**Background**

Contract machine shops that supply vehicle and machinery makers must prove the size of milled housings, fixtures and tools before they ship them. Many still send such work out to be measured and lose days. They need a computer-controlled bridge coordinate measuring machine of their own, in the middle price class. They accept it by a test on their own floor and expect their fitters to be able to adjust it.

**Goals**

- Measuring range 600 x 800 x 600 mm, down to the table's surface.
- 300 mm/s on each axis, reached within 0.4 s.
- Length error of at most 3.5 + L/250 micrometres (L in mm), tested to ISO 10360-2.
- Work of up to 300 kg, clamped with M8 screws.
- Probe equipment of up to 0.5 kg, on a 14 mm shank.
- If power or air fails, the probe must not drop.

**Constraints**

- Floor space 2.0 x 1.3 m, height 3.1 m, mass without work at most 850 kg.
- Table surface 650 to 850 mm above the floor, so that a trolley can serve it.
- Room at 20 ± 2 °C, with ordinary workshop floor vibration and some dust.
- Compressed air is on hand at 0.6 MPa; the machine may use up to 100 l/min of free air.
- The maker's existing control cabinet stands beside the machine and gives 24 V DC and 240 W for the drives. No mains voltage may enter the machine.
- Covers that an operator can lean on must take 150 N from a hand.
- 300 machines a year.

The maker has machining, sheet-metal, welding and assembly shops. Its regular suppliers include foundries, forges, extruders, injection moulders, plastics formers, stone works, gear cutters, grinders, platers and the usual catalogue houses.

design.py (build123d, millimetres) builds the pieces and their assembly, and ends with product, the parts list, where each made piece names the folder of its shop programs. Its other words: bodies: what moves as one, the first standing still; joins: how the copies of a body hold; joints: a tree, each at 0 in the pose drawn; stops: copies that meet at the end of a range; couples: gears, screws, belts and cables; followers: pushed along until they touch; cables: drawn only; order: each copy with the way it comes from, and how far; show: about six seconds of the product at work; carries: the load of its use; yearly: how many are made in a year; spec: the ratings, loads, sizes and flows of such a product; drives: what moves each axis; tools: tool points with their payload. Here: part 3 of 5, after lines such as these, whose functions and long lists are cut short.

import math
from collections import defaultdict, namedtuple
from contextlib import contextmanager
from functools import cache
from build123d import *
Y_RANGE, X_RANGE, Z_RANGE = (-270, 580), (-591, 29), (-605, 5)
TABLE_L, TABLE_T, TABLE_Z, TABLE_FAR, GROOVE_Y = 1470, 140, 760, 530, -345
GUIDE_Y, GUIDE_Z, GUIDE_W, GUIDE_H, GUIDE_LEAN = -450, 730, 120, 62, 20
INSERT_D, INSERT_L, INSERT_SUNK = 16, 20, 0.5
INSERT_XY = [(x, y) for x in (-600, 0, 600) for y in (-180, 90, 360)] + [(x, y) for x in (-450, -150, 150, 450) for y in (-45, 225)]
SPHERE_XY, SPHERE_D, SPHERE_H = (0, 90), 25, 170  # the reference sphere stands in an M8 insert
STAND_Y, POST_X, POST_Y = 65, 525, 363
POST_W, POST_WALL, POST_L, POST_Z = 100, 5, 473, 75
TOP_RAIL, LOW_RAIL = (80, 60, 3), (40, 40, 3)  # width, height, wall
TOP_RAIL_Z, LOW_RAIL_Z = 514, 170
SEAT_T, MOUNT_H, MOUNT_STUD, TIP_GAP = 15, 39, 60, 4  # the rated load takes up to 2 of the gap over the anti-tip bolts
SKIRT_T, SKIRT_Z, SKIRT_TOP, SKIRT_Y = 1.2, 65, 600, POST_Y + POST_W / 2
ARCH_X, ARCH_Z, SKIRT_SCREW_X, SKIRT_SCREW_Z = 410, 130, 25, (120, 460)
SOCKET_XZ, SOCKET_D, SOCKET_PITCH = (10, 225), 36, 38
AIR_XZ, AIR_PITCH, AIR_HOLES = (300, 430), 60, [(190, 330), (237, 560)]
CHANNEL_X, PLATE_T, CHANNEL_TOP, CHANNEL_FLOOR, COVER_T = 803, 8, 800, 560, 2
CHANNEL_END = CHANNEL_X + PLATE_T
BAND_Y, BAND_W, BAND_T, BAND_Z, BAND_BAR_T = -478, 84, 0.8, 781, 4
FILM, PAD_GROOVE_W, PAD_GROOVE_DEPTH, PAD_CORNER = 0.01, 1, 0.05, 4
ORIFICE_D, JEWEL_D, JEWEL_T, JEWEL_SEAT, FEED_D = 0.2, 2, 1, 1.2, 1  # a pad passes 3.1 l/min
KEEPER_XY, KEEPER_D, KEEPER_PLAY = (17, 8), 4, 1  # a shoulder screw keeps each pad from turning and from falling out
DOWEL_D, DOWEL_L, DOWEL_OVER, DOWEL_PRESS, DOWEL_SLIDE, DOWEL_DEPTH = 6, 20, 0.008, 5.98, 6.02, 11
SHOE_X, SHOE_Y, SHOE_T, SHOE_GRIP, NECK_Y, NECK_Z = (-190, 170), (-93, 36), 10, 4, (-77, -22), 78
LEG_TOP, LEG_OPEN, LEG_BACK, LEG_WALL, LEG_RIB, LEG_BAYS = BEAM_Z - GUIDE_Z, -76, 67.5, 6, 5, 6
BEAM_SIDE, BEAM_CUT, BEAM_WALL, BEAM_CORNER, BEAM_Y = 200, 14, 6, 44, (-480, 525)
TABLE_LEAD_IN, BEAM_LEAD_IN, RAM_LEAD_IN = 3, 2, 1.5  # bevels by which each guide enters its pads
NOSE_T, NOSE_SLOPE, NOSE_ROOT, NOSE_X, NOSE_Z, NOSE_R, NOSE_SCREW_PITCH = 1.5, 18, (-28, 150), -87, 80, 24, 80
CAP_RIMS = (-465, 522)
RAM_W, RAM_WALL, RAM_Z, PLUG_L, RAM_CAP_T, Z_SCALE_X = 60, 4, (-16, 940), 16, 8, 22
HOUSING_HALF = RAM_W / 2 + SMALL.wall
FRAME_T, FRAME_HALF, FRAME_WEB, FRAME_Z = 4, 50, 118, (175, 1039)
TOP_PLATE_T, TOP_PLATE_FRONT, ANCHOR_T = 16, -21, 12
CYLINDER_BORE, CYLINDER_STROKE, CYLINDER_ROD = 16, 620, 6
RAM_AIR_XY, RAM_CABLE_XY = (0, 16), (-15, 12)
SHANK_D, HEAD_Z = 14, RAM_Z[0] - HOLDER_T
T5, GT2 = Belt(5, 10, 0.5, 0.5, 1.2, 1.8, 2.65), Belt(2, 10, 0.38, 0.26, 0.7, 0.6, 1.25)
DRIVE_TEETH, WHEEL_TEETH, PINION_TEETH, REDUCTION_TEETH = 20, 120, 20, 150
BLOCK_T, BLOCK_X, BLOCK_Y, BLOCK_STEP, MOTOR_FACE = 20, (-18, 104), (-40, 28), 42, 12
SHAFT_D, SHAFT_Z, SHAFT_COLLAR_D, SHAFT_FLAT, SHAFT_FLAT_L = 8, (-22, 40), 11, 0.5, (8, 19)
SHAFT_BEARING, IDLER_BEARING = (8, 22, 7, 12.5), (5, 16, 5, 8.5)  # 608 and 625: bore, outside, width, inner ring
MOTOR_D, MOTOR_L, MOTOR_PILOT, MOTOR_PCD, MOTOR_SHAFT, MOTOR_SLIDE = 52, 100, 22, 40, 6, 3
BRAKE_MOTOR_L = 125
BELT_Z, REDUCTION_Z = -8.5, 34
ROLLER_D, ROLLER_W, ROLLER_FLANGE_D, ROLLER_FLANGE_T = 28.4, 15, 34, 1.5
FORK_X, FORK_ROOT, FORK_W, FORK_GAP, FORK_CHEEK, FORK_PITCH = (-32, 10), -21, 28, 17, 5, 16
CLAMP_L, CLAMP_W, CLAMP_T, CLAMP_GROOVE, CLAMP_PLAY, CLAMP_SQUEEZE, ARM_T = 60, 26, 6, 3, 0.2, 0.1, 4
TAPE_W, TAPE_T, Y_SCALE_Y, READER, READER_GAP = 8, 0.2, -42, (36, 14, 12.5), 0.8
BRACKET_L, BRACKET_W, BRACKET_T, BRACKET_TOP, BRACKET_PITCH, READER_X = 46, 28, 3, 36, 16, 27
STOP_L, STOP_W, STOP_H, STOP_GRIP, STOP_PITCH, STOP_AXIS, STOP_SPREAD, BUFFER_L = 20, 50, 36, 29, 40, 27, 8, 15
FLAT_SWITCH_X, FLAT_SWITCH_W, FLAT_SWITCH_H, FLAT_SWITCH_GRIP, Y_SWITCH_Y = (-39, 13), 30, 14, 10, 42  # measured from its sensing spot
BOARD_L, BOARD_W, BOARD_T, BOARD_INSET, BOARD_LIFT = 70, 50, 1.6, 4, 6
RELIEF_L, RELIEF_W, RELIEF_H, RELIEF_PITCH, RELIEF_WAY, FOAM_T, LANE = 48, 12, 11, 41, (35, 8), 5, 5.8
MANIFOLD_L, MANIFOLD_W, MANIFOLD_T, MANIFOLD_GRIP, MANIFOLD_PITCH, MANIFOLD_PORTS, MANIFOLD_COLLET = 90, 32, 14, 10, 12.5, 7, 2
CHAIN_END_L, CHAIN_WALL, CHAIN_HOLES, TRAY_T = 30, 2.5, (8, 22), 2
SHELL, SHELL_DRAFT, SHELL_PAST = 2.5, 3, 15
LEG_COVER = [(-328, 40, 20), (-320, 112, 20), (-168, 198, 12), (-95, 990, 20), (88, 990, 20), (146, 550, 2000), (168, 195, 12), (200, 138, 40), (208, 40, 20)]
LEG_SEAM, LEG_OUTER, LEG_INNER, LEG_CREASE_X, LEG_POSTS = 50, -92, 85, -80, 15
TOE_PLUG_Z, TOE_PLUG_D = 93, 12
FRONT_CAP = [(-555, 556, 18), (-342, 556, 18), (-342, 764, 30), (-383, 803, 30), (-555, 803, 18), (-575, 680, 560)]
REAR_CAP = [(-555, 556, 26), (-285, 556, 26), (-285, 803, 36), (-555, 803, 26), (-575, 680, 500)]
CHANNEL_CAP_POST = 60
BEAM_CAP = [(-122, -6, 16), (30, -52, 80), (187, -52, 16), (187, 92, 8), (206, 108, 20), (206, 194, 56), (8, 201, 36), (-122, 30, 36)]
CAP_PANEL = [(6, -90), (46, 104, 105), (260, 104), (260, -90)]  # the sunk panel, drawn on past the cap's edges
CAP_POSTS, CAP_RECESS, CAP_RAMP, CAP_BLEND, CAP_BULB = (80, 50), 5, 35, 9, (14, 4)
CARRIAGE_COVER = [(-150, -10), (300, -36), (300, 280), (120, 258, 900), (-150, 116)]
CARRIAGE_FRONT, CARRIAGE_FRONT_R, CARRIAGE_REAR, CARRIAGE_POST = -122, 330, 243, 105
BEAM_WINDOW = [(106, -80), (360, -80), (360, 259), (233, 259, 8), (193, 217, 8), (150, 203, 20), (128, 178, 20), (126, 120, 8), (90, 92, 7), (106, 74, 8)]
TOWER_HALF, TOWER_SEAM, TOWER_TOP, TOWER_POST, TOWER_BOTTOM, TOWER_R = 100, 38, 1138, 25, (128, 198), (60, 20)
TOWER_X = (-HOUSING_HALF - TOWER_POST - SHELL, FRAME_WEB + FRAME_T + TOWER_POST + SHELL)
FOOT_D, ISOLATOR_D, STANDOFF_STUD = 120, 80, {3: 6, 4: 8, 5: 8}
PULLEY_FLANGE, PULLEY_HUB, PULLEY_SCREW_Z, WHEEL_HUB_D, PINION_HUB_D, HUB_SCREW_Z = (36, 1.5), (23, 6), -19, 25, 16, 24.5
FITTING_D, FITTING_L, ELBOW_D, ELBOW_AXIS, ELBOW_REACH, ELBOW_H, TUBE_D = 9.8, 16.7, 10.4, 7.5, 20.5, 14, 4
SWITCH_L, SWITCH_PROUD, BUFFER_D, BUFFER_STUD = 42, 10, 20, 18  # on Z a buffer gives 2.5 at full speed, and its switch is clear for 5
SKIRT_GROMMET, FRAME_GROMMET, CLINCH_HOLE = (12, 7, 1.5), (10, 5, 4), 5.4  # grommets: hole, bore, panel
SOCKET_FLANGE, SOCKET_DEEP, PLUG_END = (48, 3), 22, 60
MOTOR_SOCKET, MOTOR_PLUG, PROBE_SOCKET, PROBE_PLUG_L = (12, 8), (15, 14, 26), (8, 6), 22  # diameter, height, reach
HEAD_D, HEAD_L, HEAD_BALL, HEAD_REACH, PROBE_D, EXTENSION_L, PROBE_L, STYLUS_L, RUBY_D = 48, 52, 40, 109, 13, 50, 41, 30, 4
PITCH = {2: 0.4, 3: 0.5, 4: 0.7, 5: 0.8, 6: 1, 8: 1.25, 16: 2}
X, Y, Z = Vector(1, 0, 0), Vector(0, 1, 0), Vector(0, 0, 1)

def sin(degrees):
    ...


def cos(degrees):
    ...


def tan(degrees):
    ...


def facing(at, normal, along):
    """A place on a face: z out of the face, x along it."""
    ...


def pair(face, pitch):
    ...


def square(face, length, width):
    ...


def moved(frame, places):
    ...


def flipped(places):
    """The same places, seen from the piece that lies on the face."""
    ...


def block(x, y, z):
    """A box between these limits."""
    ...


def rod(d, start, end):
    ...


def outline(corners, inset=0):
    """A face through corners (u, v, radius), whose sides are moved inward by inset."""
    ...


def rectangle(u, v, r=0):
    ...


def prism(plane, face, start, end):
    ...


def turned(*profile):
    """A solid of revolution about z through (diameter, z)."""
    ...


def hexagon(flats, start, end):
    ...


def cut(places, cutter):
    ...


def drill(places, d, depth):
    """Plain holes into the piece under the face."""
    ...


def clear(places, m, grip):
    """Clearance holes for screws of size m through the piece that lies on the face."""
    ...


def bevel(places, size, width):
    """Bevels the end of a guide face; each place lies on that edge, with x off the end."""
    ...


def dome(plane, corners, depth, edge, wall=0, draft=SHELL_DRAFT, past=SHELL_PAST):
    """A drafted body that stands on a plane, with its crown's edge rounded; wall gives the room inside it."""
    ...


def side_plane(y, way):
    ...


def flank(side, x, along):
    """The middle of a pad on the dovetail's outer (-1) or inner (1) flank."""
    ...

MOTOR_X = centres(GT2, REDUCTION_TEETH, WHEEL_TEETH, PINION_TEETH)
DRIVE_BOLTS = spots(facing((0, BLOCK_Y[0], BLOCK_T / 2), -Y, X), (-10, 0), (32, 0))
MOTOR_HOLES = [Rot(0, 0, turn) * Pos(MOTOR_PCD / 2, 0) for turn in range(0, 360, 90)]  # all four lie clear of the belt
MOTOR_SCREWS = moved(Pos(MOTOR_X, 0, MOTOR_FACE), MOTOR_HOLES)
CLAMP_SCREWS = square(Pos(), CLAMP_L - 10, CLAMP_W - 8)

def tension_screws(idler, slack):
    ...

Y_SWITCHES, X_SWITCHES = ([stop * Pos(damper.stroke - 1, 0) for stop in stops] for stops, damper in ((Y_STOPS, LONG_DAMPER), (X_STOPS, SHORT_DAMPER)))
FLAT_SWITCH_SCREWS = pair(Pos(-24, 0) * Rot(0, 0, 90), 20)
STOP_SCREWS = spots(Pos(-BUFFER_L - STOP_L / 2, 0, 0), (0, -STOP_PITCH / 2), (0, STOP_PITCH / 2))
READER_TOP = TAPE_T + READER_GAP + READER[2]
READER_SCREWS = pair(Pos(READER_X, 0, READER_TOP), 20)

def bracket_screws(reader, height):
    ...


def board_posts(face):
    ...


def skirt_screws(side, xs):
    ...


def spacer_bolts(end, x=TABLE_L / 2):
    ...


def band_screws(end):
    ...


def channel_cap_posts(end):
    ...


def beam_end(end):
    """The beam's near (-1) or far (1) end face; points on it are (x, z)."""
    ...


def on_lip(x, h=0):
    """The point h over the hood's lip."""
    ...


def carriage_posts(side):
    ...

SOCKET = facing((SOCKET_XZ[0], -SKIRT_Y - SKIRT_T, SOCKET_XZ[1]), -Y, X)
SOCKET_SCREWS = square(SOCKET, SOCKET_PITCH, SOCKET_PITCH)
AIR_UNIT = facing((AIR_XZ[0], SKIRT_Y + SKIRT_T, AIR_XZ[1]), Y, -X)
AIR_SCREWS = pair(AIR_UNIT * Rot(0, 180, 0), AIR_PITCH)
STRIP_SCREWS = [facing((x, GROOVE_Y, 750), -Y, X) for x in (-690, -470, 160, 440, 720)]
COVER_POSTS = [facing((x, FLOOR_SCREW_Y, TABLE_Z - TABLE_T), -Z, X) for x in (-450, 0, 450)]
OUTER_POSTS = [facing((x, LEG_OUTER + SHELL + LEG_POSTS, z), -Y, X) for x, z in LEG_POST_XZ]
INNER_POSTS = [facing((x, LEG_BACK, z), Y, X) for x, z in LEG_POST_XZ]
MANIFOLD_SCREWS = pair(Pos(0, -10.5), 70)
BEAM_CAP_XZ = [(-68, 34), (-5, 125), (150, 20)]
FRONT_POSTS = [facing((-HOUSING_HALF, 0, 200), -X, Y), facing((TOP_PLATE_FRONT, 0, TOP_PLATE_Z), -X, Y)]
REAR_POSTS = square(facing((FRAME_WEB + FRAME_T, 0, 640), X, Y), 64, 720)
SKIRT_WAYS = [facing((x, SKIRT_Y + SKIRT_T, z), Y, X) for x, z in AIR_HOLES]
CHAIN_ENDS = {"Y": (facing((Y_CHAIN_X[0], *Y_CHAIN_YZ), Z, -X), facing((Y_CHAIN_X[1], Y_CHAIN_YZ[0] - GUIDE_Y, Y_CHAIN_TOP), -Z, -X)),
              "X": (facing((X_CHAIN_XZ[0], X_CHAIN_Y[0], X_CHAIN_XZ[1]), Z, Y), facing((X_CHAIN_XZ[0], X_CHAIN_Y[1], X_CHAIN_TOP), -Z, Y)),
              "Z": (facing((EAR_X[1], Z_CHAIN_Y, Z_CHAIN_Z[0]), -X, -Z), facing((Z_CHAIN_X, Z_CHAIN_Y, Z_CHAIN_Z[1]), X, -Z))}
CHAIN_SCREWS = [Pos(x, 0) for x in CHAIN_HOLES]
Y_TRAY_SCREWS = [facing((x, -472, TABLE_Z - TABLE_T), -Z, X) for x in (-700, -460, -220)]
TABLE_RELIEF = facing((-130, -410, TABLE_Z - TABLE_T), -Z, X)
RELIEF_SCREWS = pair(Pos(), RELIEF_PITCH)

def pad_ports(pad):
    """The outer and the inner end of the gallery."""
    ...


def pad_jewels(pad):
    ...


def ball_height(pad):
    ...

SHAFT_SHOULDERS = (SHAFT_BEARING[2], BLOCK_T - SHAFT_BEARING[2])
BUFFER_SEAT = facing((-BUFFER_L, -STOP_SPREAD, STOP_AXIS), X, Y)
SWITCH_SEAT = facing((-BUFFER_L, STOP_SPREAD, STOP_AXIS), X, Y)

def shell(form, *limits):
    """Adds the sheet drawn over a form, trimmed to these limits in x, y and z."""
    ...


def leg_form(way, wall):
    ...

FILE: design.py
def toe_plug():
    """On the front of the outer cover's toe."""
    (x0, z0, _), (x1, z1, _) = LEG_COVER[:2]
    out = Vector(z0 - z1, 0, x1 - x0).normalized()
    at = Vector(x0 + (x1 - x0) * (TOE_PLUG_Z - z0) / (z1 - z0), 0, TOE_PLUG_Z) - out * LEG_SEAM * tan(SHELL_DRAFT)
    return facing(at, out * cos(SHELL_DRAFT) - Y * sin(SHELL_DRAFT), out.cross(Y))


@cache
def make_leg_cover(way):
    """The outer (-1) or inner (1) half of the wide leg's cover, with its foot."""
    with BuildPart() as cover:
        shell(lambda wall: leg_form(way, wall), (-400, 400), sorted((LEG_SEAM + way * 0.25, way * 200)), (NECK_Z, LEG_TOP - 4))
        clear([post * Pos(0, 0, LEG_POSTS - 1) for post in (INNER_POSTS if way > 0 else OUTER_POSTS)], 4, 2 * SHELL)
        if way < 0:
            drill([toe_plug() * Pos(0, 0, 1)], TOE_PLUG_D, 2 * SHELL)
    return cover.part


def channel_cap_form(end, wall):
    corners = REAR_CAP if end > 0 else [(-y, z, r) for y, z, r in FRONT_CAP]
    return dome(Plane((end * CHANNEL_END, 0, 0), Y * end, X * end), corners, CHANNEL_CAP_POST + SHELL, 20 if end > 0 else 12, wall)


@cache
def make_channel_cap(end):
    with BuildPart() as cap:
        shell(lambda wall: channel_cap_form(end, wall), sorted((end * (CHANNEL_END + 0.25), end * 1000)), (-700, 0), (0, 1000))
        clear([post * Pos(0, 0, CHANNEL_CAP_POST - 1) for post in channel_cap_posts(end)], 4, 2 * SHELL)
    return cap.part


def beam_cap_posts(end):
    """Each post of a beam cap with its length; the one in the sunk panel is shorter."""
    return [(post, CAP_POSTS[end > 0] - CAP_RECESS * (post.position.X > CAP_PANEL[1][0])) for post in beam_end(end)(*BEAM_CAP_XZ, out=PLATE_T)]


def beam_cap_form(end, wall):
    rim = side_plane(CAP_RIMS[end > 0], -1)
    depth = abs(BEAM_Y[end > 0] - CAP_RIMS[end > 0]) + PLATE_T + CAP_POSTS[end > 0] + SHELL
    floor = rim.offset(depth - CAP_RECESS - wall)
    panel = Solid.make_loft([(floor.offset(h) * outline(CAP_PANEL, -wall * tan(CAP_RAMP / 2) - h / tan(CAP_RAMP))).outer_wire() for h in (0, CAP_RECESS + 1)], ruled=True)
    body = (dome(rim, BEAM_CAP, depth, 0, wall) - panel).solid()

    def edges(lean, low, high):
        """Between these heights over the panel's floor, the edges of the faces that lean so far from it."""
        faces = [face for face in body.faces() if abs(face.normal_at().get_angle(rim.z_dir) - lean) < 2]
        return [edge for face in faces for edge in face.edges() if low - 0.01 < floor.to_local_coords(edge.center()).Z < high + 0.01]

    body = body.fillet(CAP_BLEND - wall, edges(CAP_RAMP, CAP_RECESS, CAP_RECESS))
    body = body.fillet(CAP_BLEND + wall, edges(CAP_RAMP, 0, 0))
    body = body.fillet(8 - wall, edges(90 - SHELL_DRAFT, 0, CAP_RECESS))
    # the bulb in which the hood's nose ends
    low, high = Vector(-50, NOSE_Z - 10), Vector(*on_lip(-10, NOSE_T + 10))
    nose = outline([on_lip(40, NOSE_T), (*on_lip(NOSE_X, NOSE_T), NOSE_R), (NOSE_X, NOSE_Z, NOSE_R), (40, NOSE_Z)], wall)
    nose = (nose & outline([tuple(low)[:2], tuple(high)[:2], (-200, high.Y), (-200, low.Y)])).face()
    tip = rim.offset(CAP_BULB[end > 0])
    bulb = Solid.revolve(tip * nose, 90, Axis(tip.from_local_coords(low), tip.from_local_coords(high) - tip.from_local_coords(low)))
    body += [prism(rim, nose, -SHELL_PAST, CAP_BULB[end > 0]), bulb]
    return mirror(body, rim) if end > 0 else body


LEG_WINDOW = rectangle((-102, 98), (GUIDE_Y + LEG_OUTER - 2, CAP_RIMS[0] + 30), 7)


@cache
def make_beam_cap(end):
    form = {wall: beam_cap_form(end, wall) for wall in (0, SHELL)}
    with BuildPart() as cap:
        shell(form.get, (-300, 300), sorted((CAP_RIMS[end > 0], end * 700)), (-100, 300))
        if end < 0:
            add(prism(Plane.XY, outline(LEG_WINDOW), -100, 4), mode=Mode.SUBTRACT)
        clear([post * Pos(0, 0, length - 1) for post, length in beam_cap_posts(end)], 4, 2 * SHELL)
    return cap.part


def tower_plan(way, inset, past=SHELL_PAST):
    """The tower's front (-1) or rear (1) half seen from above."""
    x, r = TOWER_X[way > 0], TOWER_R[way > 0]
    rim, half = TOWER_SEAM - way * past, TOWER_HALF + past * tan(SHELL_DRAFT)
    crown = TOWER_HALF - abs(x - TOWER_SEAM) * tan(SHELL_DRAFT)
    return outline([(rim - way * inset, -half), (x, -crown, r), (x, crown, r), (rim - way * inset, half)], inset)


def tower_form(way, wall):
    body = prism(Plane.XY, tower_plan(way, wall), TOWER_BOTTOM[way > 0] - 25, TOWER_TOP + 20)
    body = body.split(Plane((TOWER_SEAM, 0, TOWER_TOP - wall), z_dir=(way * sin(SHELL_DRAFT), 0, cos(SHELL_DRAFT))), Keep.BOTTOM)
    edges = body.faces().sort_by(Axis.Z)[-1].edges()
    return body.fillet(14 - wall, edges.sort_by(Axis((0, 0, 0), X * way))[1:])


def tower_posts(way):
    return [(post, TOWER_POST) for post in REAR_POSTS] if way > 0 else [(post, round(post.position.X - TOWER_X[0] - SHELL)) for post in FRONT_POSTS]


@cache
def make_tower_cover(way):
    with BuildPart() as cover:
        shell(lambda wall: tower_form(way, wall), sorted((TOWER_SEAM + way * 0.25, way * 300)), (-200, 200), (TOWER_BOTTOM[way > 0], 2 * TOWER_TOP))
        clear([post * Pos(0, 0, length - 1) for post, length in tower_posts(way)], 4, 2 * SHELL)
    return cover.part


CARRIAGE_HALF = HOUSING_HALF + CARRIAGE_POST + SHELL
RAM_WINDOW = rectangle(*[(-RAM_W / 2 - 6, RAM_W / 2 + 6)] * 2, 7)
TOWER_WINDOW = [(TOWER_X[0] - 1.5, -TOWER_HALF + 5, TOWER_R[0] + 1.5), (TOWER_SEAM, -TOWER_HALF - 1.5), (TOWER_X[1] + 1.5, -TOWER_HALF + 4.3, TOWER_R[1] + 1.5)]
TOWER_WINDOW += [(x, -y, *r) for x, y, *r in TOWER_WINDOW[::-1]]


def carriage_form(wall):
    """The near half of the carriage cover: bowed in front, rising to the rear."""
    body = dome(side_plane(0, -1), CARRIAGE_COVER, CARRIAGE_HALF, 0, wall)
    bow = Solid.make_cylinder(CARRIAGE_FRONT_R - wall, 600, Plane((CARRIAGE_FRONT + CARRIAGE_FRONT_R, CARRIAGE_FRONT_R * sin(SHELL_DRAFT), -100)))
    body = (body & bow).solid()
    sharp = [edge for edge in body.edges() if edge.center().Y < SHELL_PAST - 1 and not (edge.length > CARRIAGE_HALF and abs(edge.center().Y + CARRIAGE_HALF / 2) < 20 and 0 < edge.center().X < 250)]
    return body.fillet(12 - wall, sharp)


@cache
def make_carriage_cover(side):
    with BuildPart() as cover:
        shell(carriage_form, (-200, CARRIAGE_REAR), (-300, -0.25), (-100, 400))
        add(prism(Plane.XZ, outline(BEAM_WINDOW), -1, 300), mode=Mode.SUBTRACT)
        add(prism(Plane.XY, outline(RAM_WINDOW), -100, 20), mode=Mode.SUBTRACT)
        add(prism(Plane.XY, outline(TOWER_WINDOW), 110, 400), mode=Mode.SUBTRACT)
        clear([post * Pos(0, 0, CARRIAGE_POST - 1) for post in carriage_posts(-1)], 5, 2 * SHELL)
        if side > 0:
            mirror(about=Plane.XZ, mode=Mode.REPLACE)
    return cover.part


# ---------------------------------------------------------------- bought parts

CAP_HEAD = {3: (5.5, 2.5), 4: (7, 3), 5: (8.5, 4), 6: (10, 5), 8: (13, 6)}  # head, key
NUT_FLATS = {3: 5.5, 4: 7, 5: 8, 6: 10, 8: 13, 10: 16, 12: 18, 14: 21, 16: 24}


def shank(m, length):
    return (m, 0), (m, PITCH[m] * 0.6 - length), (m - PITCH[m] * 1.2, -length), (0, -length)


@cache
def make_cap_screw(m, length):
    head, key = CAP_HEAD[m]
    return turned((0, m), (0.9 * head, m), (head, 0.9 * m), (head, 0), *shank(m, length)) - hexagon(key, 0.45 * m, m)


@cache
def make_button_screw(m, length):
    height, key = 0.55 * m, {3: 2, 4: 2.5, 5: 3}[m]
    return turned((0, height), (0.8 * m, height), (1.4 * m, 0.75 * height), (1.75 * m, 0.4 * height), (1.9 * m, 0.15 * height), (1.9 * m, 0), *shank(m, length)) - hexagon(key, 0.4 * height, height)


@cache
def make_set_screw(m, length):
    return turned((0, 0), *shank(m, length)) - hexagon(m / 2, -0.4 * length, 0)


@cache
def make_hexagon_bolt(m, length):
    return hexagon(NUT_FLATS[m], 0, 10) + turned((0, 0), *shank(m, length))


@cache
def make_nut(m, height):
    flats, edge = NUT_FLATS[m], 0.1 * height
    return hexagon(flats, 0, height) & turned((m, 0), (flats, 0), (1.16 * flats, edge), (1.16 * flats, height - edge), (flats, height), (m, height))


@cache
def make_ring(bore, outside, width):
    return rod(outside, 0, width) - rod(bore, 0, width)


@cache
def make_nylon_nut():
    return make_nut(5, 4.7) + turned((5, 4.7), (7.5, 4.7), (6.4, 6.2), (5, 6.2))


@cache
def make_clinch_nut():
    return turned((4, -0.9), (CLINCH_HOLE, -0.9), (CLINCH_HOLE, 0), (7.9, 0), (7.9, 2), (4, 2))


@cache
def make_grommet(hole, bore, panel):
    """Pushed in from one side until its barb springs out behind the panel."""
    flange, barb = hole + 4, hole + 1
    return turned((bore, 2), (flange - 1, 2), (flange, 1), (flange, 0), (hole, 0), (hole, -panel), (barb, -panel), (hole - 1, -panel - 2.5), (bore, -panel - 2.5))


@cache
def make_foam_strip():
    width, depth = RELIEF_WAY
    return block((-width / 2, width / 2), (-RELIEF_W / 2, RELIEF_W / 2), (depth - FOAM_T, depth))


def standoff_depth(length):
    return min(10, length - 1)


@cache
def make_standoff(m, length):
    return hexagon(NUT_FLATS[m], 0, length) + rod(m, -STANDOFF_STUD[m], 0) - rod(m, length - standoff_depth(length), length)


@cache
def make_mount(d):
    """A levelling foot or an isolator: a rubber pad in a steel dish, on an M16 stud."""
    return turned((0, 0), (d, 0), (d, 12), (d - 12, 20), (34, 27), (30, MOUNT_H), (16, MOUNT_H), (16, MOUNT_H + MOUNT_STUD), (0, MOUNT_H + MOUNT_STUD))


INSERTS = [Pos(x, y, TABLE_Z - INSERT_SUNK - INSERT_L) for x, y in INSERT_XY]
TABLE_THREADS = [(spacer_bolts(-1) + spacer_bolts(1), 8, 20), (STRIP_SCREWS + COVER_POSTS + Y_TRAY_SCREWS + [switch * screw for switch in Y_SWITCHES for screw in FLAT_SWITCH_SCREWS], 4, 14),
                 (moved(TABLE_RELIEF, RELIEF_SCREWS), 3, 8)]


@cache
def make_granite_table():
    """A stone works grinds and laps it to this drawing, dovetail and all."""
    root, floor, under = GUIDE_W / 2 - GUIDE_H * tan(GUIDE_LEAN), GUIDE_Z - GUIDE_H, TABLE_Z - TABLE_T
    section = [(TABLE_FAR, under), (TABLE_FAR, TABLE_Z), (GROOVE_Y, TABLE_Z), (GROOVE_Y, floor), (GUIDE_Y + root, floor), (GUIDE_Y + GUIDE_W / 2, GUIDE_Z, 1),
               (GUIDE_Y - GUIDE_W / 2, GUIDE_Z, 1), (GUIDE_Y - root, floor), (GUIDE_Y - root, under)]
    with BuildPart() as table:
        extrude(Plane.YZ * outline(section), TABLE_L / 2, both=True)
        edges = table.faces().sort_by(Axis.Z)[-1].edges().sort_by(Axis.Y)[1:]
        chamfer(edges + table.edges().filter_by(Axis.Z).group_by(Axis.Y)[-1], 3)
        entry = Pos(TABLE_L / 2, GUIDE_Y, GUIDE_Z)
        bevel([entry], TABLE_LEAD_IN, GUIDE_W + 10)
        bevel([entry * flank(side, 0, X) for side in (-1, 1)], TABLE_LEAD_IN, GUIDE_H)
        cut(INSERTS, rod(INSERT_D + 0.1, 0, 2 * INSERT_L))
        for places, m, depth in TABLE_THREADS:
            drill(places, m, depth)
    return table.part


@cache
def make_cover_band():
    with BuildPart() as band:
        add(block((-CHANNEL_END, CHANNEL_END), (BAND_Y - BAND_W / 2, BAND_Y + BAND_W / 2), (BAND_Z, BAND_Z + BAND_T)))
        clear(band_screws(-1) + band_screws(1), 4, BAND_T)
    return band.part


@cache
def make_scale_tape(length):
    return block((0, length), (-TAPE_W / 2, TAPE_W / 2), (0, TAPE_T))


@cache
def make_read_head():
    length, width, height = READER
    with BuildPart() as head:
        extrude(Plane.XY.offset(READER_TOP) * outline(rectangle((READER_X - length / 2, READER_X + length / 2), (-width / 2, width / 2), 1.5)), -height)
        drill(READER_SCREWS, 3, 7)
    return head.part


@cache
def make_buffer():
    return turned((0, BUFFER_L), (BUFFER_D - 2, BUFFER_L), (BUFFER_D, BUFFER_L - 1), (BUFFER_D, 0), *shank(6, BUFFER_STUD))


@cache
def make_limit_switch():
    return rod(8, SWITCH_PROUD - SWITCH_L, SWITCH_PROUD)


@cache
def make_disc_stack(size):
    """Four disc springs, or four nested pairs, face to face, as they sit under their preload."""
    outside, bore, high = size.stud - 2, size.key + 0.2, size.discs / 4
    t = size.nested * outside / 20
    outer = [(outside, 0), (outside, t), (bore + 0.6, high), (outside, 2 * high - t)]
    inner = [(bore, high - t), (bore, high + t)]
    return turned(*outer, *[(d, size.discs - z) for d, z in outer[::-1]], *[(d, size.discs - z) for d, z in inner], (outside - 0.6, 2 * high), *inner[::-1])


@cache
def make_fitting():
    """A straight push-in fitting, M5, for 4 mm tube; a washer under its hexagon seals it."""
    with BuildPart() as fitting:
        add([rod(5, -4, 0), hexagon(10, 0, 4), rod(FITTING_D, 0, FITTING_L - 2.2), rod(7, 0, FITTING_L)])
        add([rod(2.5, -4, FITTING_L), rod(TUBE_D, FITTING_L - 15, FITTING_L)], mode=Mode.SUBTRACT)
    return fitting.part


ELBOW_MOUTH = facing((ELBOW_REACH, 0, ELBOW_AXIS), X, Y)


@cache
def make_elbow():
    """A push-in banjo elbow, which swivels on its hollow M5 bolt."""
    with BuildPart() as elbow:
        add([rod(5, -4, 0), rod(8, 0, 1), rod(ELBOW_D - 0.4, 1, ELBOW_H - 3), hexagon(8, ELBOW_H - 3, ELBOW_H), ELBOW_MOUTH * rod(ELBOW_D, 3 - ELBOW_REACH, 0)])
        add([rod(2.5, -4, ELBOW_AXIS), ELBOW_MOUTH * rod(TUBE_D, -ELBOW_REACH - 2, 0)], mode=Mode.SUBTRACT)
    return elbow.part


def keeper_length(size):
    return size.wall + KEEPER_PLAY - size.pad.thick


@cache
def make_keeper(length):
    return turned((0, length + 3), (7, length + 3), (7, length), (KEEPER_D, length), (KEEPER_D, 0), *shank(3, 7)) - hexagon(2, length + 1.5, length + 3)


@cache
def make_dowel():
    d = DOWEL_D + DOWEL_OVER
    return turned((0, 0), (d - 0.6, 0), (d, 1.2), (d, DOWEL_L - 1.2), (d - 0.6, DOWEL_L), (0, DOWEL_L))


def manifold_port(k):
    return facing(((k - (MANIFOLD_PORTS - 1) / 2) * MANIFOLD_PITCH, MANIFOLD_W / 2 + MANIFOLD_COLLET, MANIFOLD_T / 2), Y, X)


@cache
def make_manifold():
    ports = [manifold_port(k) for k in range(MANIFOLD_PORTS)]
    with BuildPart() as manifold:
        add(block((-MANIFOLD_L / 2, MANIFOLD_L / 2), (-MANIFOLD_W / 2, MANIFOLD_W / 2), (0, MANIFOLD_T)))
        add([port * rod(11, -MANIFOLD_COLLET, 0) for port in ports])
        clear(MANIFOLD_SCREWS, 4, MANIFOLD_T)
        cut(MANIFOLD_SCREWS, rod(7.5, MANIFOLD_GRIP, MANIFOLD_T))
        drill(ports, 6, MANIFOLD_W / 2 + MANIFOLD_COLLET)
        add(facing((0, 0, MANIFOLD_T / 2), X, Y) * rod(7, 3 - MANIFOLD_L / 2, MANIFOLD_L / 2 - 3), mode=Mode.SUBTRACT)
    return manifold.part


@cache
def make_damper(size):
    """A hydraulic shock absorber; its nose is the dead stop."""
    return rod(size.thread, -size.length, 0) - rod(size.rod + 0.05, -10, 0) - rod(size.thread - 4, -17 - size.stroke, -10)


@cache
def make_damper_rod(size):
    return rod(size.rod, -10, size.stroke) + rod(size.thread - 4.05, -16, -10)


@cache
def make_flat_switch():
    """It looks up from the guide, and the slide passes over it."""
    with BuildPart() as switch:
        extrude(outline(rectangle(FLAT_SWITCH_X, (-FLAT_SWITCH_W / 2, FLAT_SWITCH_W / 2), 2)), FLAT_SWITCH_H)
        clear(FLAT_SWITCH_SCREWS, 4, FLAT_SWITCH_H)
        cut(FLAT_SWITCH_SCREWS, rod(7.5, FLAT_SWITCH_GRIP, FLAT_SWITCH_H))
    return switch.part


@cache
def make_chain_end(chain):
    """The bracket at either end of an energy chain; the cables are tied to it."""
    half = chain.width / 2
    with BuildPart() as end:
        add(block((0, CHAIN_END_L), (-half, half), (0, chain.height)))
        add(block((0, CHAIN_END_L), (CHAIN_WALL - half, half - CHAIN_WALL), (CHAIN_WALL, chain.height)), mode=Mode.SUBTRACT)
        clear(CHAIN_SCREWS, 3, CHAIN_WALL)
    return end.part


@cache
def make_hole_plug():
    d = TOE_PLUG_D
    return turned((0, 1.5), (d + 2, 1.5), (d + 3.5, 0.8), (d + 3.5, 0), (d, 0), (d, -SHELL), (d + 0.8, -SHELL), (d - 1, -9.5), (d - 3, -9.5), (d - 2, 0), (0, 0))


@cache
def make_regulator():
    with BuildPart() as regulator:
        add(block((-22, 22), (-15, 15), (0, 30)))
        add(facing((22, 0, 15), X, Y) * turned((0, 0), (28, 0), (28, 18), (14, 26), (14, 32), (24, 32), (22, 48), (0, 48)))
        drill(pair(Rot(0, 180, 0), 30), 4, 10)
    return regulator.part

@cache
def make_air_unit():
    """Filter, fine filter, regulator with gauge, and pressure switch, side by side."""
    with BuildPart() as unit:
        add(block((-85, 85), (-20, 20), (0, 44)))
        for x in (-63, -21):
            add(facing((x, -20, 22), -Y, X) * turned((0, 0), (38, 0), (36, 70), (24, 84), (10, 86), (10, 98), (0, 98)))
        add(facing((21, 20, 22), Y, X) * turned((0, 0), (36, 0), (36, 20), (30, 22), (28, 48), (0, 48)))
        add([Pos(21, 0, 44) * rod(38, 0, 8), block((48, 78), (20, 52), (7, 37))])
        drill(pair(Rot(0, 180, 0), AIR_PITCH), 5, 10)
    return unit.part


@cache
def make_socket():
    side, t = SOCKET_FLANGE
    with BuildPart() as socket:
        extrude(outline(rectangle(*[(-side / 2, side / 2)] * 2, 4)), t)
        add(rod(SOCKET_D, -SOCKET_DEEP, t + 12))
        clear(square(Pos(), SOCKET_PITCH, SOCKET_PITCH), 4, t)
    return socket.part


@cache
def make_plug():
    t = SOCKET_FLANGE[1]
    return turned((0, t + 12), (SOCKET_D, t + 12), (SOCKET_D, t + 3), (42, t + 3), (42, 28), (34, 30), (34, 46), (26, 50), (26, PLUG_END), (0, PLUG_END))


ROTOR = [(0, -80), (MOTOR_SHAFT, -80), (MOTOR_SHAFT, -70), (28, -70), (28, -14), (MOTOR_SHAFT, -14)]


@cache
def make_motor_case(length):
    with BuildPart() as case:
        add(turned((0, 2), (MOTOR_PILOT, 2), (MOTOR_PILOT, 0), (MOTOR_D, 0), (MOTOR_D, 18 - length), (MOTOR_D - 6, 17 - length), (MOTOR_D - 8, -length), (0, -length)))
        add(rod(MOTOR_SOCKET[0], -length - MOTOR_SOCKET[1], -length))
        add(turned(*[(d and d + 0.1, z) for d, z in ROTOR], (MOTOR_SHAFT + 0.1, 2), (0, 2)), mode=Mode.SUBTRACT)
        drill(MOTOR_HOLES, 4, 10)
    return case.part


MOTOR_OUTLET = facing((MOTOR_PLUG[2], 0, MOTOR_PLUG[1] / 2), X, Y)


@cache
def make_motor_plug():
    d, height, reach = MOTOR_PLUG
    return rod(d, 0, height) + MOTOR_OUTLET * rod(d - 4, -reach, 0) - rod(MOTOR_SOCKET[0], 0, MOTOR_SOCKET[1])


@cache
def make_motor_rotor():
    end = SHAFT_Z[1] + 1 - MOTOR_FACE
    return turned(*ROTOR, (MOTOR_SHAFT, end), (0, end)) - block((MOTOR_SHAFT / 2 - SHAFT_FLAT, MOTOR_SHAFT), (-5, 5), (8, end))


def pitch_radius(belt, teeth):
    return teeth * belt.pitch / math.tau


def toothed(belt, teeth, z):
    """A pulley's teeth round a belt at this height, with a groove on the x axis."""
    r, points = pitch_radius(belt, teeth), []
    crest, floor = r - belt.land - 0.03, r - belt.land - belt.tooth - 0.1
    for k in range(teeth):
        for s, radius in ((-belt.root - 0.3, crest), (-belt.tip - 0.3, floor), (belt.tip + 0.3, floor), (belt.root + 0.3, crest)):
            angle = (k * belt.pitch + s / 2) / r
            points.append((radius * math.cos(angle), radius * math.sin(angle)))
    return prism(Plane.XY, Face(Wire.make_polygon(points)), z - belt.width / 2 - 1, z + belt.width / 2 + 1)


def hub_screws(z, bore):
    """The tips of a pulley's two set screws: one on its shaft's flat, one across it."""
    return [facing((bore / 2 - SHAFT_FLAT, 0, z), X, Z), facing((0, bore / 2, z), Y, Z)]


@cache
def make_drive_pulley():
    (flange, t), (hub, length), half = PULLEY_FLANGE, PULLEY_HUB, T5.width / 2 + 1
    with BuildPart() as pulley:
        add([toothed(T5, DRIVE_TEETH, BELT_Z), rod(flange, BELT_Z + half, BELT_Z + half + t), rod(flange, BELT_Z - half - t, BELT_Z - half), rod(hub, SHAFT_Z[0], SHAFT_Z[0] + length)])
        add(rod(SHAFT_D, *SHAFT_Z), mode=Mode.SUBTRACT)
        cut(hub_screws(PULLEY_SCREW_Z, SHAFT_D), rod(4, -1, hub))
    return pulley.part


@cache
def make_reduction_wheel():
    with BuildPart() as wheel:
        add([toothed(GT2, WHEEL_TEETH, REDUCTION_Z), rod(WHEEL_HUB_D, BLOCK_T + 1, REDUCTION_Z)])
        add([rod(SHAFT_D, *SHAFT_Z), Pos(0, 0, REDUCTION_Z) * make_ring(WHEEL_HUB_D, 66, GT2.width)], mode=Mode.SUBTRACT)
        cut(hub_screws(HUB_SCREW_Z, SHAFT_D), rod(4, -1, WHEEL_HUB_D))
    return wheel.part


@cache
def make_pinion():
    half = GT2.width / 2 + 1
    with BuildPart() as pinion:
        add([toothed(GT2, PINION_TEETH, REDUCTION_Z), rod(PINION_HUB_D, BLOCK_T + 1, REDUCTION_Z - half), rod(PINION_HUB_D, REDUCTION_Z + half, REDUCTION_Z + half + 1)])
        add(rod(MOTOR_SHAFT, 0, 50), mode=Mode.SUBTRACT)
        cut(hub_screws(HUB_SCREW_Z, MOTOR_SHAFT), rod(3, -1, PINION_HUB_D))
    return pinion.part


@cache
def make_belt(belt, first, second, span):
    """A toothed belt round two pulleys of so many teeth, the first at the origin and the second on the x axis."""
    r1, r2 = pitch_radius(belt, first), pitch_radius(belt, second)
    lean = math.asin((r1 - r2) / span)
    wrap, run = r1 * (math.pi / 2 + lean), span * math.cos(lean)
    half = wrap + run + r2 * (math.pi / 2 - lean)

    def point(s, out):
        s = (s + half) % (2 * half) - half
        way, s = math.copysign(1, s), abs(s)
        straight = min(max(s - wrap, 0), run)
        angle = math.pi - min(s, wrap) / r1 - max(s - wrap - run, 0) / r2
        if s > wrap + run:
            return span + (r2 + out) * math.cos(angle), way * (r2 + out) * math.sin(angle)
        return (r1 + out) * math.cos(angle) + straight * math.cos(lean), way * ((r1 + out) * math.sin(angle) - straight * math.sin(lean))

    a, b, c, d, e, f = (point(s, belt.back) for s in (-wrap, 0, wrap, wrap + run, half, -wrap - run))
    back = Wire([Edge.make_three_point_arc(a, b, c), Edge.make_line(c, d), Edge.make_three_point_arc(d, e, f), Edge.make_line(f, a)])
    tooth = ((-belt.root, 0), (-belt.tip, belt.tooth), (belt.tip, belt.tooth), (belt.root, 0))
    teeth = Wire.make_polygon([point(k * belt.pitch + s / 2, -belt.land - h) for k in range(round(2 * half / belt.pitch)) for s, h in tooth])
    return prism(Plane.XY, Face(back, [teeth]), -belt.width / 2, belt.width / 2)


CYLINDER_TOP, ROD_TOP, JOINT_L = RAM_Z[1] - PLUG_L, FRAME_Z[1] - TOP_PLATE_T, 28
PISTON_Z = CYLINDER_TOP - CYLINDER_STROKE - 16
CYLINDER_PORT = Vector(*RAM_AIR_XY, CYLINDER_TOP - 6)


@cache
def make_cylinder_barrel():
    top, bottom = CYLINDER_TOP, PISTON_Z - 30
    with BuildPart() as barrel:
        add(turned((0, top + 17), (16, top + 17), (16, top), (20, top), (20, top - 24), (17.3, top - 24), (17.3, bottom + 12), (20, bottom + 12), (20, bottom), (0, bottom)))
        add([Pos(CYLINDER_PORT) * rod(9, -16, 0), facing(CYLINDER_PORT - Z * 11, -Y, X) * rod(7, 0, 8)])
        add([rod(CYLINDER_BORE, bottom + 10, top - 12), rod(CYLINDER_ROD + 0.05, top - 12, top + 17)], mode=Mode.SUBTRACT)
    return barrel.part


@cache
def make_cylinder_rod():
    return rod(CYLINDER_BORE - 0.05, PISTON_Z - 10, PISTON_Z) + rod(CYLINDER_ROD, PISTON_Z, ROD_TOP - JOINT_L + 10)


@cache
def make_floating_joint():
    """Lets the balance rod find its own line."""
    return turned((0, 11 - JOINT_L), (6, 11 - JOINT_L), (6, -JOINT_L), (11, -JOINT_L), (11, 10 - JOINT_L), (18, 10 - JOINT_L), (18, 0), (6, 0), (6, TOP_PLATE_T + 8), (0, TOP_PLATE_T + 8))


@cache
def make_probe_head():
    """Indexed by hand and locked by its lever."""
    pivot = -HEAD_L - 16
    with BuildPart() as head:
        add(turned((0, PLUG_L), (SHANK_D - 0.03, PLUG_L), (SHANK_D - 0.03, 0), (HEAD_D + 6, 0), (HEAD_D + 6, -8), (HEAD_D, -10), (HEAD_D, 4 - HEAD_L), (HEAD_D - 10, -HEAD_L - 6), (22, -HEAD_L - 6), (22, 10 - HEAD_REACH), (PROBE_D + 1, -HEAD_REACH), (0, -HEAD_REACH)))
        add([Pos(0, 0, pivot) * Solid.make_sphere(HEAD_BALL / 2), rod(PROBE_SOCKET[0], PLUG_L, PLUG_L + PROBE_SOCKET[1])])
        add(facing((0, 0, -HEAD_L / 2 - 6), -X, Y) * rod(14, 0, HEAD_D / 2 + 8))
        add(block((-HEAD_D / 2 - 8, -HEAD_D / 2 - 3), (-3, 3), (-HEAD_L - 4, -HEAD_L / 2 - 6)))
        drill([facing((0, 0, -HEAD_REACH), -Z, X)], 8, 7)
    return head.part


@cache
def make_probe_plug():
    return rod(SHANK_D - 2, 0, PROBE_PLUG_L) - rod(PROBE_SOCKET[0], 0, PROBE_SOCKET[1])


@cache
def make_probe_extension():
    """With it the stylus's ball comes down to the table at the end of the measuring range."""
    return turned((0, 5), (8, 5), (8, 0), (PROBE_D, 0), (PROBE_D, -EXTENSION_L), (8, -EXTENSION_L), (8, 7 - EXTENSION_L), (0, 7 - EXTENSION_L))


@cache
def make_touch_probe():
    return turned((0, 5), (8, 5), (8, 0), (PROBE_D, 0), (PROBE_D, 6 - PROBE_L), (6, -PROBE_L), (2, -PROBE_L), (2, 4 - PROBE_L), (0, 4 - PROBE_L))


@cache
def make_stylus():
    return turned((0, 3), (2, 3), (2, 0), (3, 0), (3, -4), (1.5, -7), (1.5, -STYLUS_L), (0, -STYLUS_L)) + Pos(0, 0, -STYLUS_L) * Solid.make_sphere(RUBY_D / 2)


@cache
def make_reference_sphere():
    post = turned((0, -12), (8, -12), (8, 0), (40, 0), (40, 10), (18, 16), (18, SPHERE_H - 55), (8, SPHERE_H - 40), (8, SPHERE_H), (0, SPHERE_H))
    return post + Pos(0, 0, SPHERE_H) * Solid.make_sphere(SPHERE_D / 2)


# ---------------------------------------------------------------- putting it together
# Set screws, keepers, standoffs, buffers, the cylinder's nose and all screws of the drives and belt arms go in with thread locker

PLACES, BODIES, JOINS, ORDER, STOPS, DAMPERS, AXES = defaultdict(list), {"base": []}, [], [], [], [], {}
bench = {"body": "base", "datum": Pos(), "steps": ORDER}


@contextmanager
def on(**settings):
    """Sets the body, the datum or the list of steps for the pieces that follow."""
    before = dict(bench)
    bench.update(settings)
    yield
    bench.update(before)


def way_in(place, path):
    """A number is a move along the place's own z; a vector is a move in the machine's axes."""
    moves = [move if isinstance(move, Vector) else Plane(place).z_dir * move for move in path]
    if len(moves) == 1:
        return {"from": [round(v, 4) for v in moves[0].normalized()], "travel": round(moves[0].length)}
    return {"path": [[round(v, 2) for v in move] for move in moves]} if moves else {}


def copy(name, place, body=None):
    PLACES[name].append(bench["datum"] * place)
    label = f"{name}-{len(PLACES[name])}"
    BODIES.setdefault(body or bench["body"], []).append(label)
    return label


def put(name, places=Pos(), *path, body=None):
    """Fits copies of a piece; those that come the same way go in one step."""
    labels, steps = [], {}
    for place in places if isinstance(places, list) else [places]:
        way = way_in(bench["datum"] * place, path)
        labels.append(copy(name, place, body))
        steps.setdefault(str(way), {"put": [], **way})["put"].append(labels[-1])
    bench["steps"].extend(steps.values())
    return labels if isinstance(places, list) else labels[0]


def put_unit(place, parts, *path):
    """Fits a bought unit, whose fixed and moving parts are (name, body)."""
    labels = [copy(name, place, body) for name, body in parts]
    bench["steps"].append({"put": labels, **way_in(bench["datum"] * place, path)})
    return labels


@contextmanager
def group(name, *path, **settings):
    """What follows is built aside, then brought in as one."""
    steps = []
    with on(steps=steps, **settings):
        yield
    bench["steps"].extend([{"group": name, "steps": steps}, {"put": ["@" + name], **way_in(Pos(), path)}])


def join(labels, other, kind):
    JOINS.extend([label, other, kind] for label in (labels if isinstance(labels, list) else [labels]))


def lifted(places, height):
    return [place * Pos(0, 0, height) for place in places]


def screw(kind, m, length, places, grip, body=None):
    return put(f"{kind} screw M{m}x{length}", lifted(places, grip), length + 2, body=body)


def fit_posts(posts, m=4):
    for post, length in posts:
        put(f"Standoff M{m}x{length:g}", post, 10)


def fit_cover(name, posts, *path, kind="Button", m=4):
    fit_posts(posts, m)
    put(name, Pos(), *path)
    screw(kind, m, 2 * m, [post * Pos(0, 0, length) for post, length in posts], SHELL)


def fit_relief(face):
    with group(f"cable clamp {len(PLACES['Cable clamp']) + 1}", Plane(face).z_dir * 20):
        clamp = put("Cable clamp", face)
        join(put("Foam strip", face, -15), clamp, "glue")
    screw("Cap", 3, 16, moved(face, RELIEF_SCREWS), RELIEF_H)


def fit_board(face):
    put("Board post", board_posts(face), 8)
    put("Axis board", face * Pos(0, 0, BOARD_LIFT), 20)
    screw("Button", 3, 6, board_posts(face), BOARD_LIFT + BOARD_T)


def fit_manifold(face):
    put("Manifold", face, 20)
    screw("Cap", 4, 20, moved(face, MANIFOLD_SCREWS), MANIFOLD_GRIP)


def fit_dowels(places, holder):
    join(put("Dowel pin", lifted(places, -DOWEL_L / 2), DOWEL_L), holder, "press")


def fit_chain_end(axis, moving):
    """The bracket is held by nuts on a thin tray, and by threads elsewhere."""
    place, on_tray = CHAIN_ENDS[axis][moving], not moving and axis != "Z"
    put(f"{axis} chain end", place, 20)
    screw("Button", 3, 8 if on_tray else 6, moved(place, CHAIN_SCREWS), CHAIN_WALL)
    if on_tray:
        put("Nut M3", flipped(lifted(moved(place, CHAIN_SCREWS), -TRAY_T)), 10)


def fit_flat_switch(place):
    put("Guide switch", place, 20)
    screw("Cap", 4, 16, moved(place, FLAT_SWITCH_SCREWS), FLAT_SWITCH_GRIP)


def fit_damper(axis, size, place, slide, at, *path):
    """The slide pushes its rod in, and stops on its nose."""
    name = f"{axis} damper {len(PLACES[size.name + ' damper']) + 1}"
    barrel, plunger = put_unit(place, [(f"{size.name} damper", None), (f"{size.name} damper rod", name)], *path)
    DAMPERS.append((name, bench["body"], bench["datum"] * place, size, plunger, slide))
    STOPS.append({"joint": axis, "at": at, "between": [slide, barrel]})


def fit_reader(reader, height):
    with group(f"read head {len(PLACES['Read head']) + 1}", Plane(reader).x_dir * 60):
        put("Reader bracket", reader)
        put("Read head", reader, -20)
        screw("Cap", 3, 8, moved(reader, READER_SCREWS), BRACKET_T)
    screw("Cap", 4, 12, bracket_screws(reader, height), 2 * BRACKET_T)


def fit_stop(stop):
    with group(f"stop {len(PLACES['Stop block']) + 1}", Plane(stop).z_dir * 60):
        put("Stop block", stop)
        put("Limit switch", stop * SWITCH_SEAT, -SWITCH_L)
        put("Switch nut", stop * SWITCH_SEAT * Pos(0, 0, -STOP_L) * Rot(180, 0, 0), 15)
        buffer = put("Buffer", stop * BUFFER_SEAT, BUFFER_STUD + 2)
    screw("Cap", 4, 35, moved(stop, STOP_SCREWS), STOP_GRIP)
    return buffer


def pad_fittings(line):
    """The fittings in each pad's two ports: the feed in the first pad, a link between the pads, and a plug in the last port."""
    ports = [pad * Pos(0, 0, FILM) * port for pad in line.pads for port in pad_ports(line.size.pad)]
    feed = ("Air elbow", facing(ports[0].position, Plane(ports[0]).z_dir, line.aim)) if line.aim else ("Air fitting", ports[0])
    if len(line.pads) == 1:
        return [[feed, ("Port plug", ports[1])]]
    return [[feed, ("Air fitting", ports[1])], [("Air fitting", ports[3]), ("Port plug", ports[2])]]


def fit_pads(lines, way, reach, middle=0):
    """Each pad, with its jewels and fittings, is slid in from the nearer end and hung on its keeper."""
    for line in lines:
        pad, length = line.size.pad, keeper_length(line.size)
        for face, fittings in zip(lifted(line.pads, FILM), pad_fittings(line)):
            with group(f"pad {len(PLACES['Orifice jewel']) // 2 + 1}", way * math.copysign(reach, face.position.dot(way) - middle)):
                plate = put(f"{pad.name} air pad", face)
                join(put("Orifice jewel", lifted(moved(face, pad_jewels(pad)), JEWEL_SEAT - JEWEL_T), -5), plate, "glue")
                for name, place in fittings:
                    put(name, place, 10)
            put(f"{line.size.name} keeper", face * Pos(*KEEPER_XY, pad.thick), length + 10)


def fit_studs(lines):
    """From outside: a ball stud on each rigid pad; plunger, disc springs and jackscrew on each sprung one, locked at their preload."""
    for line in lines:
        size, seats = line.size, lifted(line.pads, FILM + ball_height(line.size.pad))
        if not line.sprung:
            put(f"{size.name} ball stud", seats, size.wall)
            continue
        for seat in seats:
            with group(f"{size.name.lower()} preload {len(PLACES[size.name + ' plunger']) + 1}", Plane(seat).z_dir * size.wall):
                put(f"{size.name} plunger", seat)
                put(f"{size.name} disc springs", seat * Pos(0, 0, size.collar), 20)
                put(f"{size.name} jackscrew", seat, 20)
        lock_studs([line])


def lock_studs(lines, *path):
    for line in lines:
        put(f"{line.size.name} lock nut", lifted(line.pads, line.size.wall), 12, *path)


def rigid(lines):
    return [line for line in lines if not line.sprung]


def sprung(lines):
    return [line for line in lines if line.sprung]


def motor_end(axis):
    """The motor's socket, in the drive's frame; x is the way that the cable leaves its plug."""
    length, turn = {"Y": (MOTOR_L, 180), "X": (MOTOR_L, 0), "Z": (BRAKE_MOTOR_L, 90)}[axis]
    return facing((MOTOR_X, 0, MOTOR_FACE - length), -Z, X) * Rot(0, 0, turn)


def fit_drive(axis, drive, plate, length, *path):
    """Motor, 6 : 1 belt stage and countershaft; length is that of its two bolts."""
    shaft_body, rotor_body, motor = f"{axis} countershaft", f"{axis} motor", Pos(MOTOR_X, 0, 0)
    rings = [("Shaft bearing outer ring", None), ("Shaft bearing inner ring", shaft_body)]
    with group(f"{axis} drive", *path, datum=bench["datum"] * drive):
        housing = put("Drive housing")
        lower = put_unit(Pos(), rings, -12)
        shaft = put("Countershaft", Pos(), 50, body=shaft_body)
        upper = put_unit(Pos(0, 0, SHAFT_SHOULDERS[1]), rings, 32)
        join([lower[0], upper[0]], housing, "press")
        join([lower[1], upper[1]], shaft, "press")
        put("Shaft shim", [Rot(180, 0, 0), Pos(0, 0, BLOCK_T)], 25, body=shaft_body)  # with the pulleys they locate the shaft both ways
        pulley = put("Drive pulley", Pos(), -25, body=shaft_body)
        wheel = put("Reduction wheel", Pos(), 25, body=shaft_body)
        screw("Set", 4, 6, hub_screws(PULLEY_SCREW_Z, SHAFT_D) + hub_screws(HUB_SCREW_Z, SHAFT_D), 6, shaft_body)
        kind = "Brake" if axis == "Z" else "Servo"
        by = put_unit(motor * Pos(0, 0, MOTOR_FACE), [(f"{kind} motor", None), (f"{kind} rotor", rotor_body)], -45)
        put("Motor plug", motor_end(axis), 15)
        screw("Cap", 4, 16, MOTOR_SCREWS, BLOCK_T - MOTOR_FACE)
        pinion = put("Motor pinion", motor, 25, body=rotor_body)
        screw("Set", 3, 5, moved(motor, hub_screws(HUB_SCREW_Z, MOTOR_SHAFT)), 5, rotor_body)
        belt = put("Reduction belt", Pos(0, 0, REDUCTION_Z))
        bench["steps"][-1]["in_place"] = "wound"  # the endless belt is slipped over the wheel with the motor slid in
    screw("Cap", 5, length, moved(drive, DRIVE_BOLTS), plate)
    AXES.setdefault(axis, {}).update(on=bench["body"], drive=bench["datum"] * drive, by=by, pulley=pulley, wheel=wheel, pinion=pinion, reduction=belt)


def fit_idler(axis, idler, slack, plate, length, *path):
    body, half = f"{axis} idler", ROLLER_W / 2
    rings = [("Idler bearing outer ring", body), ("Idler bearing inner ring", None)]
    screws = tension_screws(idler, slack)
    screw("Cap", 5, length, screws, plate)  # the fork is held to their tips and they are turned into it
    put("Tension lock nut", [place * Rot(180, 0, 0) for place in screws], length - plate + 4, path[-1])
    with group(f"{axis} tensioner", *path, datum=bench["datum"] * idler):
        put("Idler fork")
        with group(f"{axis} roller", Plane(bench["datum"]).x_dir * 40):
            roller = put("Idler roller", body=body)
            seat = Pos(0, 0, half - IDLER_BEARING[2])
            first = put_unit(Rot(180, 0, 0) * seat, rings, 10)
            put("Bearing spacer", seat.inverse(), 15)
            join([first[0], put_unit(seat, rings, 10)[0]], roller, "press")
        put("Shim ring", [Pos(0, 0, half), Pos(0, 0, -FORK_GAP / 2)], Plane(bench["datum"]).x_dir * 30)
        cheek = Pos(0, 0, FORK_GAP / 2 + FORK_CHEEK)
        screw("Cap", 5, 35, [cheek], 0)  # the axle; it clamps the inner rings
        put("Axle nut", Rot(180, 0, 0) * cheek, 12)
    AXES.setdefault(axis, {}).update(idler=bench["datum"] * idler, roller=roller)


def fit_belt(axis, belt, grip, body, *path):
    AXES[axis].update(belt=put(f"{axis} belt", belt), run=Plane(belt))
    bench["steps"][-1]["in_place"] = "wound"
    AXES[axis]["clamp"] = put("Belt clamp", grip, 3, *path, body=body)
    screw("Cap", 3, 10, moved(grip, CLAMP_SCREWS), CLAMP_T, body)


def fit_mount(name, place, nut):
    """A stud with its lock nut, run into a seat plate."""
    with group(f"{name.lower()} {len(PLACES[name]) + 1}", Z * math.copysign(MOUNT_STUD + 10, nut.position.Z - POST_Z)):
        label = put(name, place)
        put("Mount lock nut", nut, Z * math.copysign(MOUNT_STUD + 10, POST_Z - nut.position.Z))
    return label


def build_stand():
    corners = [(x * POST_X, y * POST_Y) for y in (-1, 1) for x in (-1, 1)]
    top, rail_top, under, legs = POST_Z + POST_L, TOP_RAIL_Z + TOP_RAIL[1] / 2, TABLE_Z - TABLE_T, {}

    def leg(k, *path):
        legs[k] = put("Stand leg", Pos(*corners[k], POST_Z) * Rot(0, 0, 180 * (k > 1)), *path)

    def rails(kind, first, second, way):
        middle = Pos(*[(a + b) / 2 for a, b in zip(corners[first], corners[second])])
        turn = Rot(0, 0, 90 * (kind == "cross"))
        return [put(f"{level} {kind} rail", middle * Pos(0, 0, z) * turn, way * 200) for level, z in (("Top", TOP_RAIL_Z), ("Low", LOW_RAIL_Z))], first, second

    leg(0)
    frames = [rails("long", 0, 1, X)]
    leg(1, X * 200)
    frames += [rails("cross", 0, 2, Y), rails("cross", 1, 3, Y)]
    leg(2, Y * 200)
    leg(3, Y * 200)
    frames.append(rails("long", 2, 3, Y))
    for labels, *ends in frames:
        for k in ends:
            join(labels, legs[k], "weld")
    for k, corner in enumerate(corners):
        join([put("Seat plate", Pos(*corner, POST_Z - SEAT_T), -30), put("Seat plate", Pos(*corner, top), 30)], legs[k], "weld")
    join(put("Seat plate", Pos(0, POST_Y, rail_top), 30), frames[-1][0][0], "weld")
    for corner in corners:
        fit_mount("Levelling foot", Pos(*corner), Pos(*corner, POST_Z - SEAT_T) * Rot(180, 0, 0))
    seats = [(*corners[0], top), (*corners[1], top), (0, POST_Y, rail_top)]
    isolators = [fit_mount(name, Pos(x, y, under) * Rot(180, 0, 0), Pos(x, y, z + SEAT_T)) for name, (x, y, z) in zip(("Isolator", "Isolator", "Far isolator"), seats)]
    for corner in corners[2:]:
        fit_mount("Anti-tip bolt", Pos(*corner, under - TIP_GAP - 10), Pos(*corner, top + SEAT_T))
    with group("near skirt", Y * -100):
        put("Near skirt")
        put("Cable socket", SOCKET, 30)
        screw("Button", 4, 12, SOCKET_SCREWS, SOCKET_FLANGE[1])
        put("Nut M4", [place * Pos(0, 0, -SKIRT_T) * Rot(180, 0, 0) for place in SOCKET_SCREWS], 12)
    with group("far skirt", Y * 100):
        skirt = put("Far skirt")
        join(put("Skirt grommet", SKIRT_WAYS, 10), skirt, "snap")
        put("Air service unit", AIR_UNIT, 30)
        screw("Black", 5, 8, AIR_SCREWS, SKIRT_T)
    for turn, way in ((0, X), (180, -X)):
        put("End skirt", Rot(0, 0, turn), way * 200)
    for side in (-1, 1):
        screw("Black", 5, 8, skirt_screws(side, [end * (POST_X + off) for end in (-1, 1) for off in (-SKIRT_SCREW_X, SKIRT_SCREW_X)]), SKIRT_T)
    put("Cable plug", SOCKET, 30)
    return isolators


def tape(reader, first, last):
    """The start of a scale that a read head runs along from first to last, with 15 to spare."""
    return reader * Pos(READER_X + min(first, last) - 15, 0, 0)


Y_TAPE_L, X_TAPE_L, Z_TAPE_L = (travel[1] - travel[0] + 30 for travel in (Y_RANGE, X_RANGE, Z_RANGE))
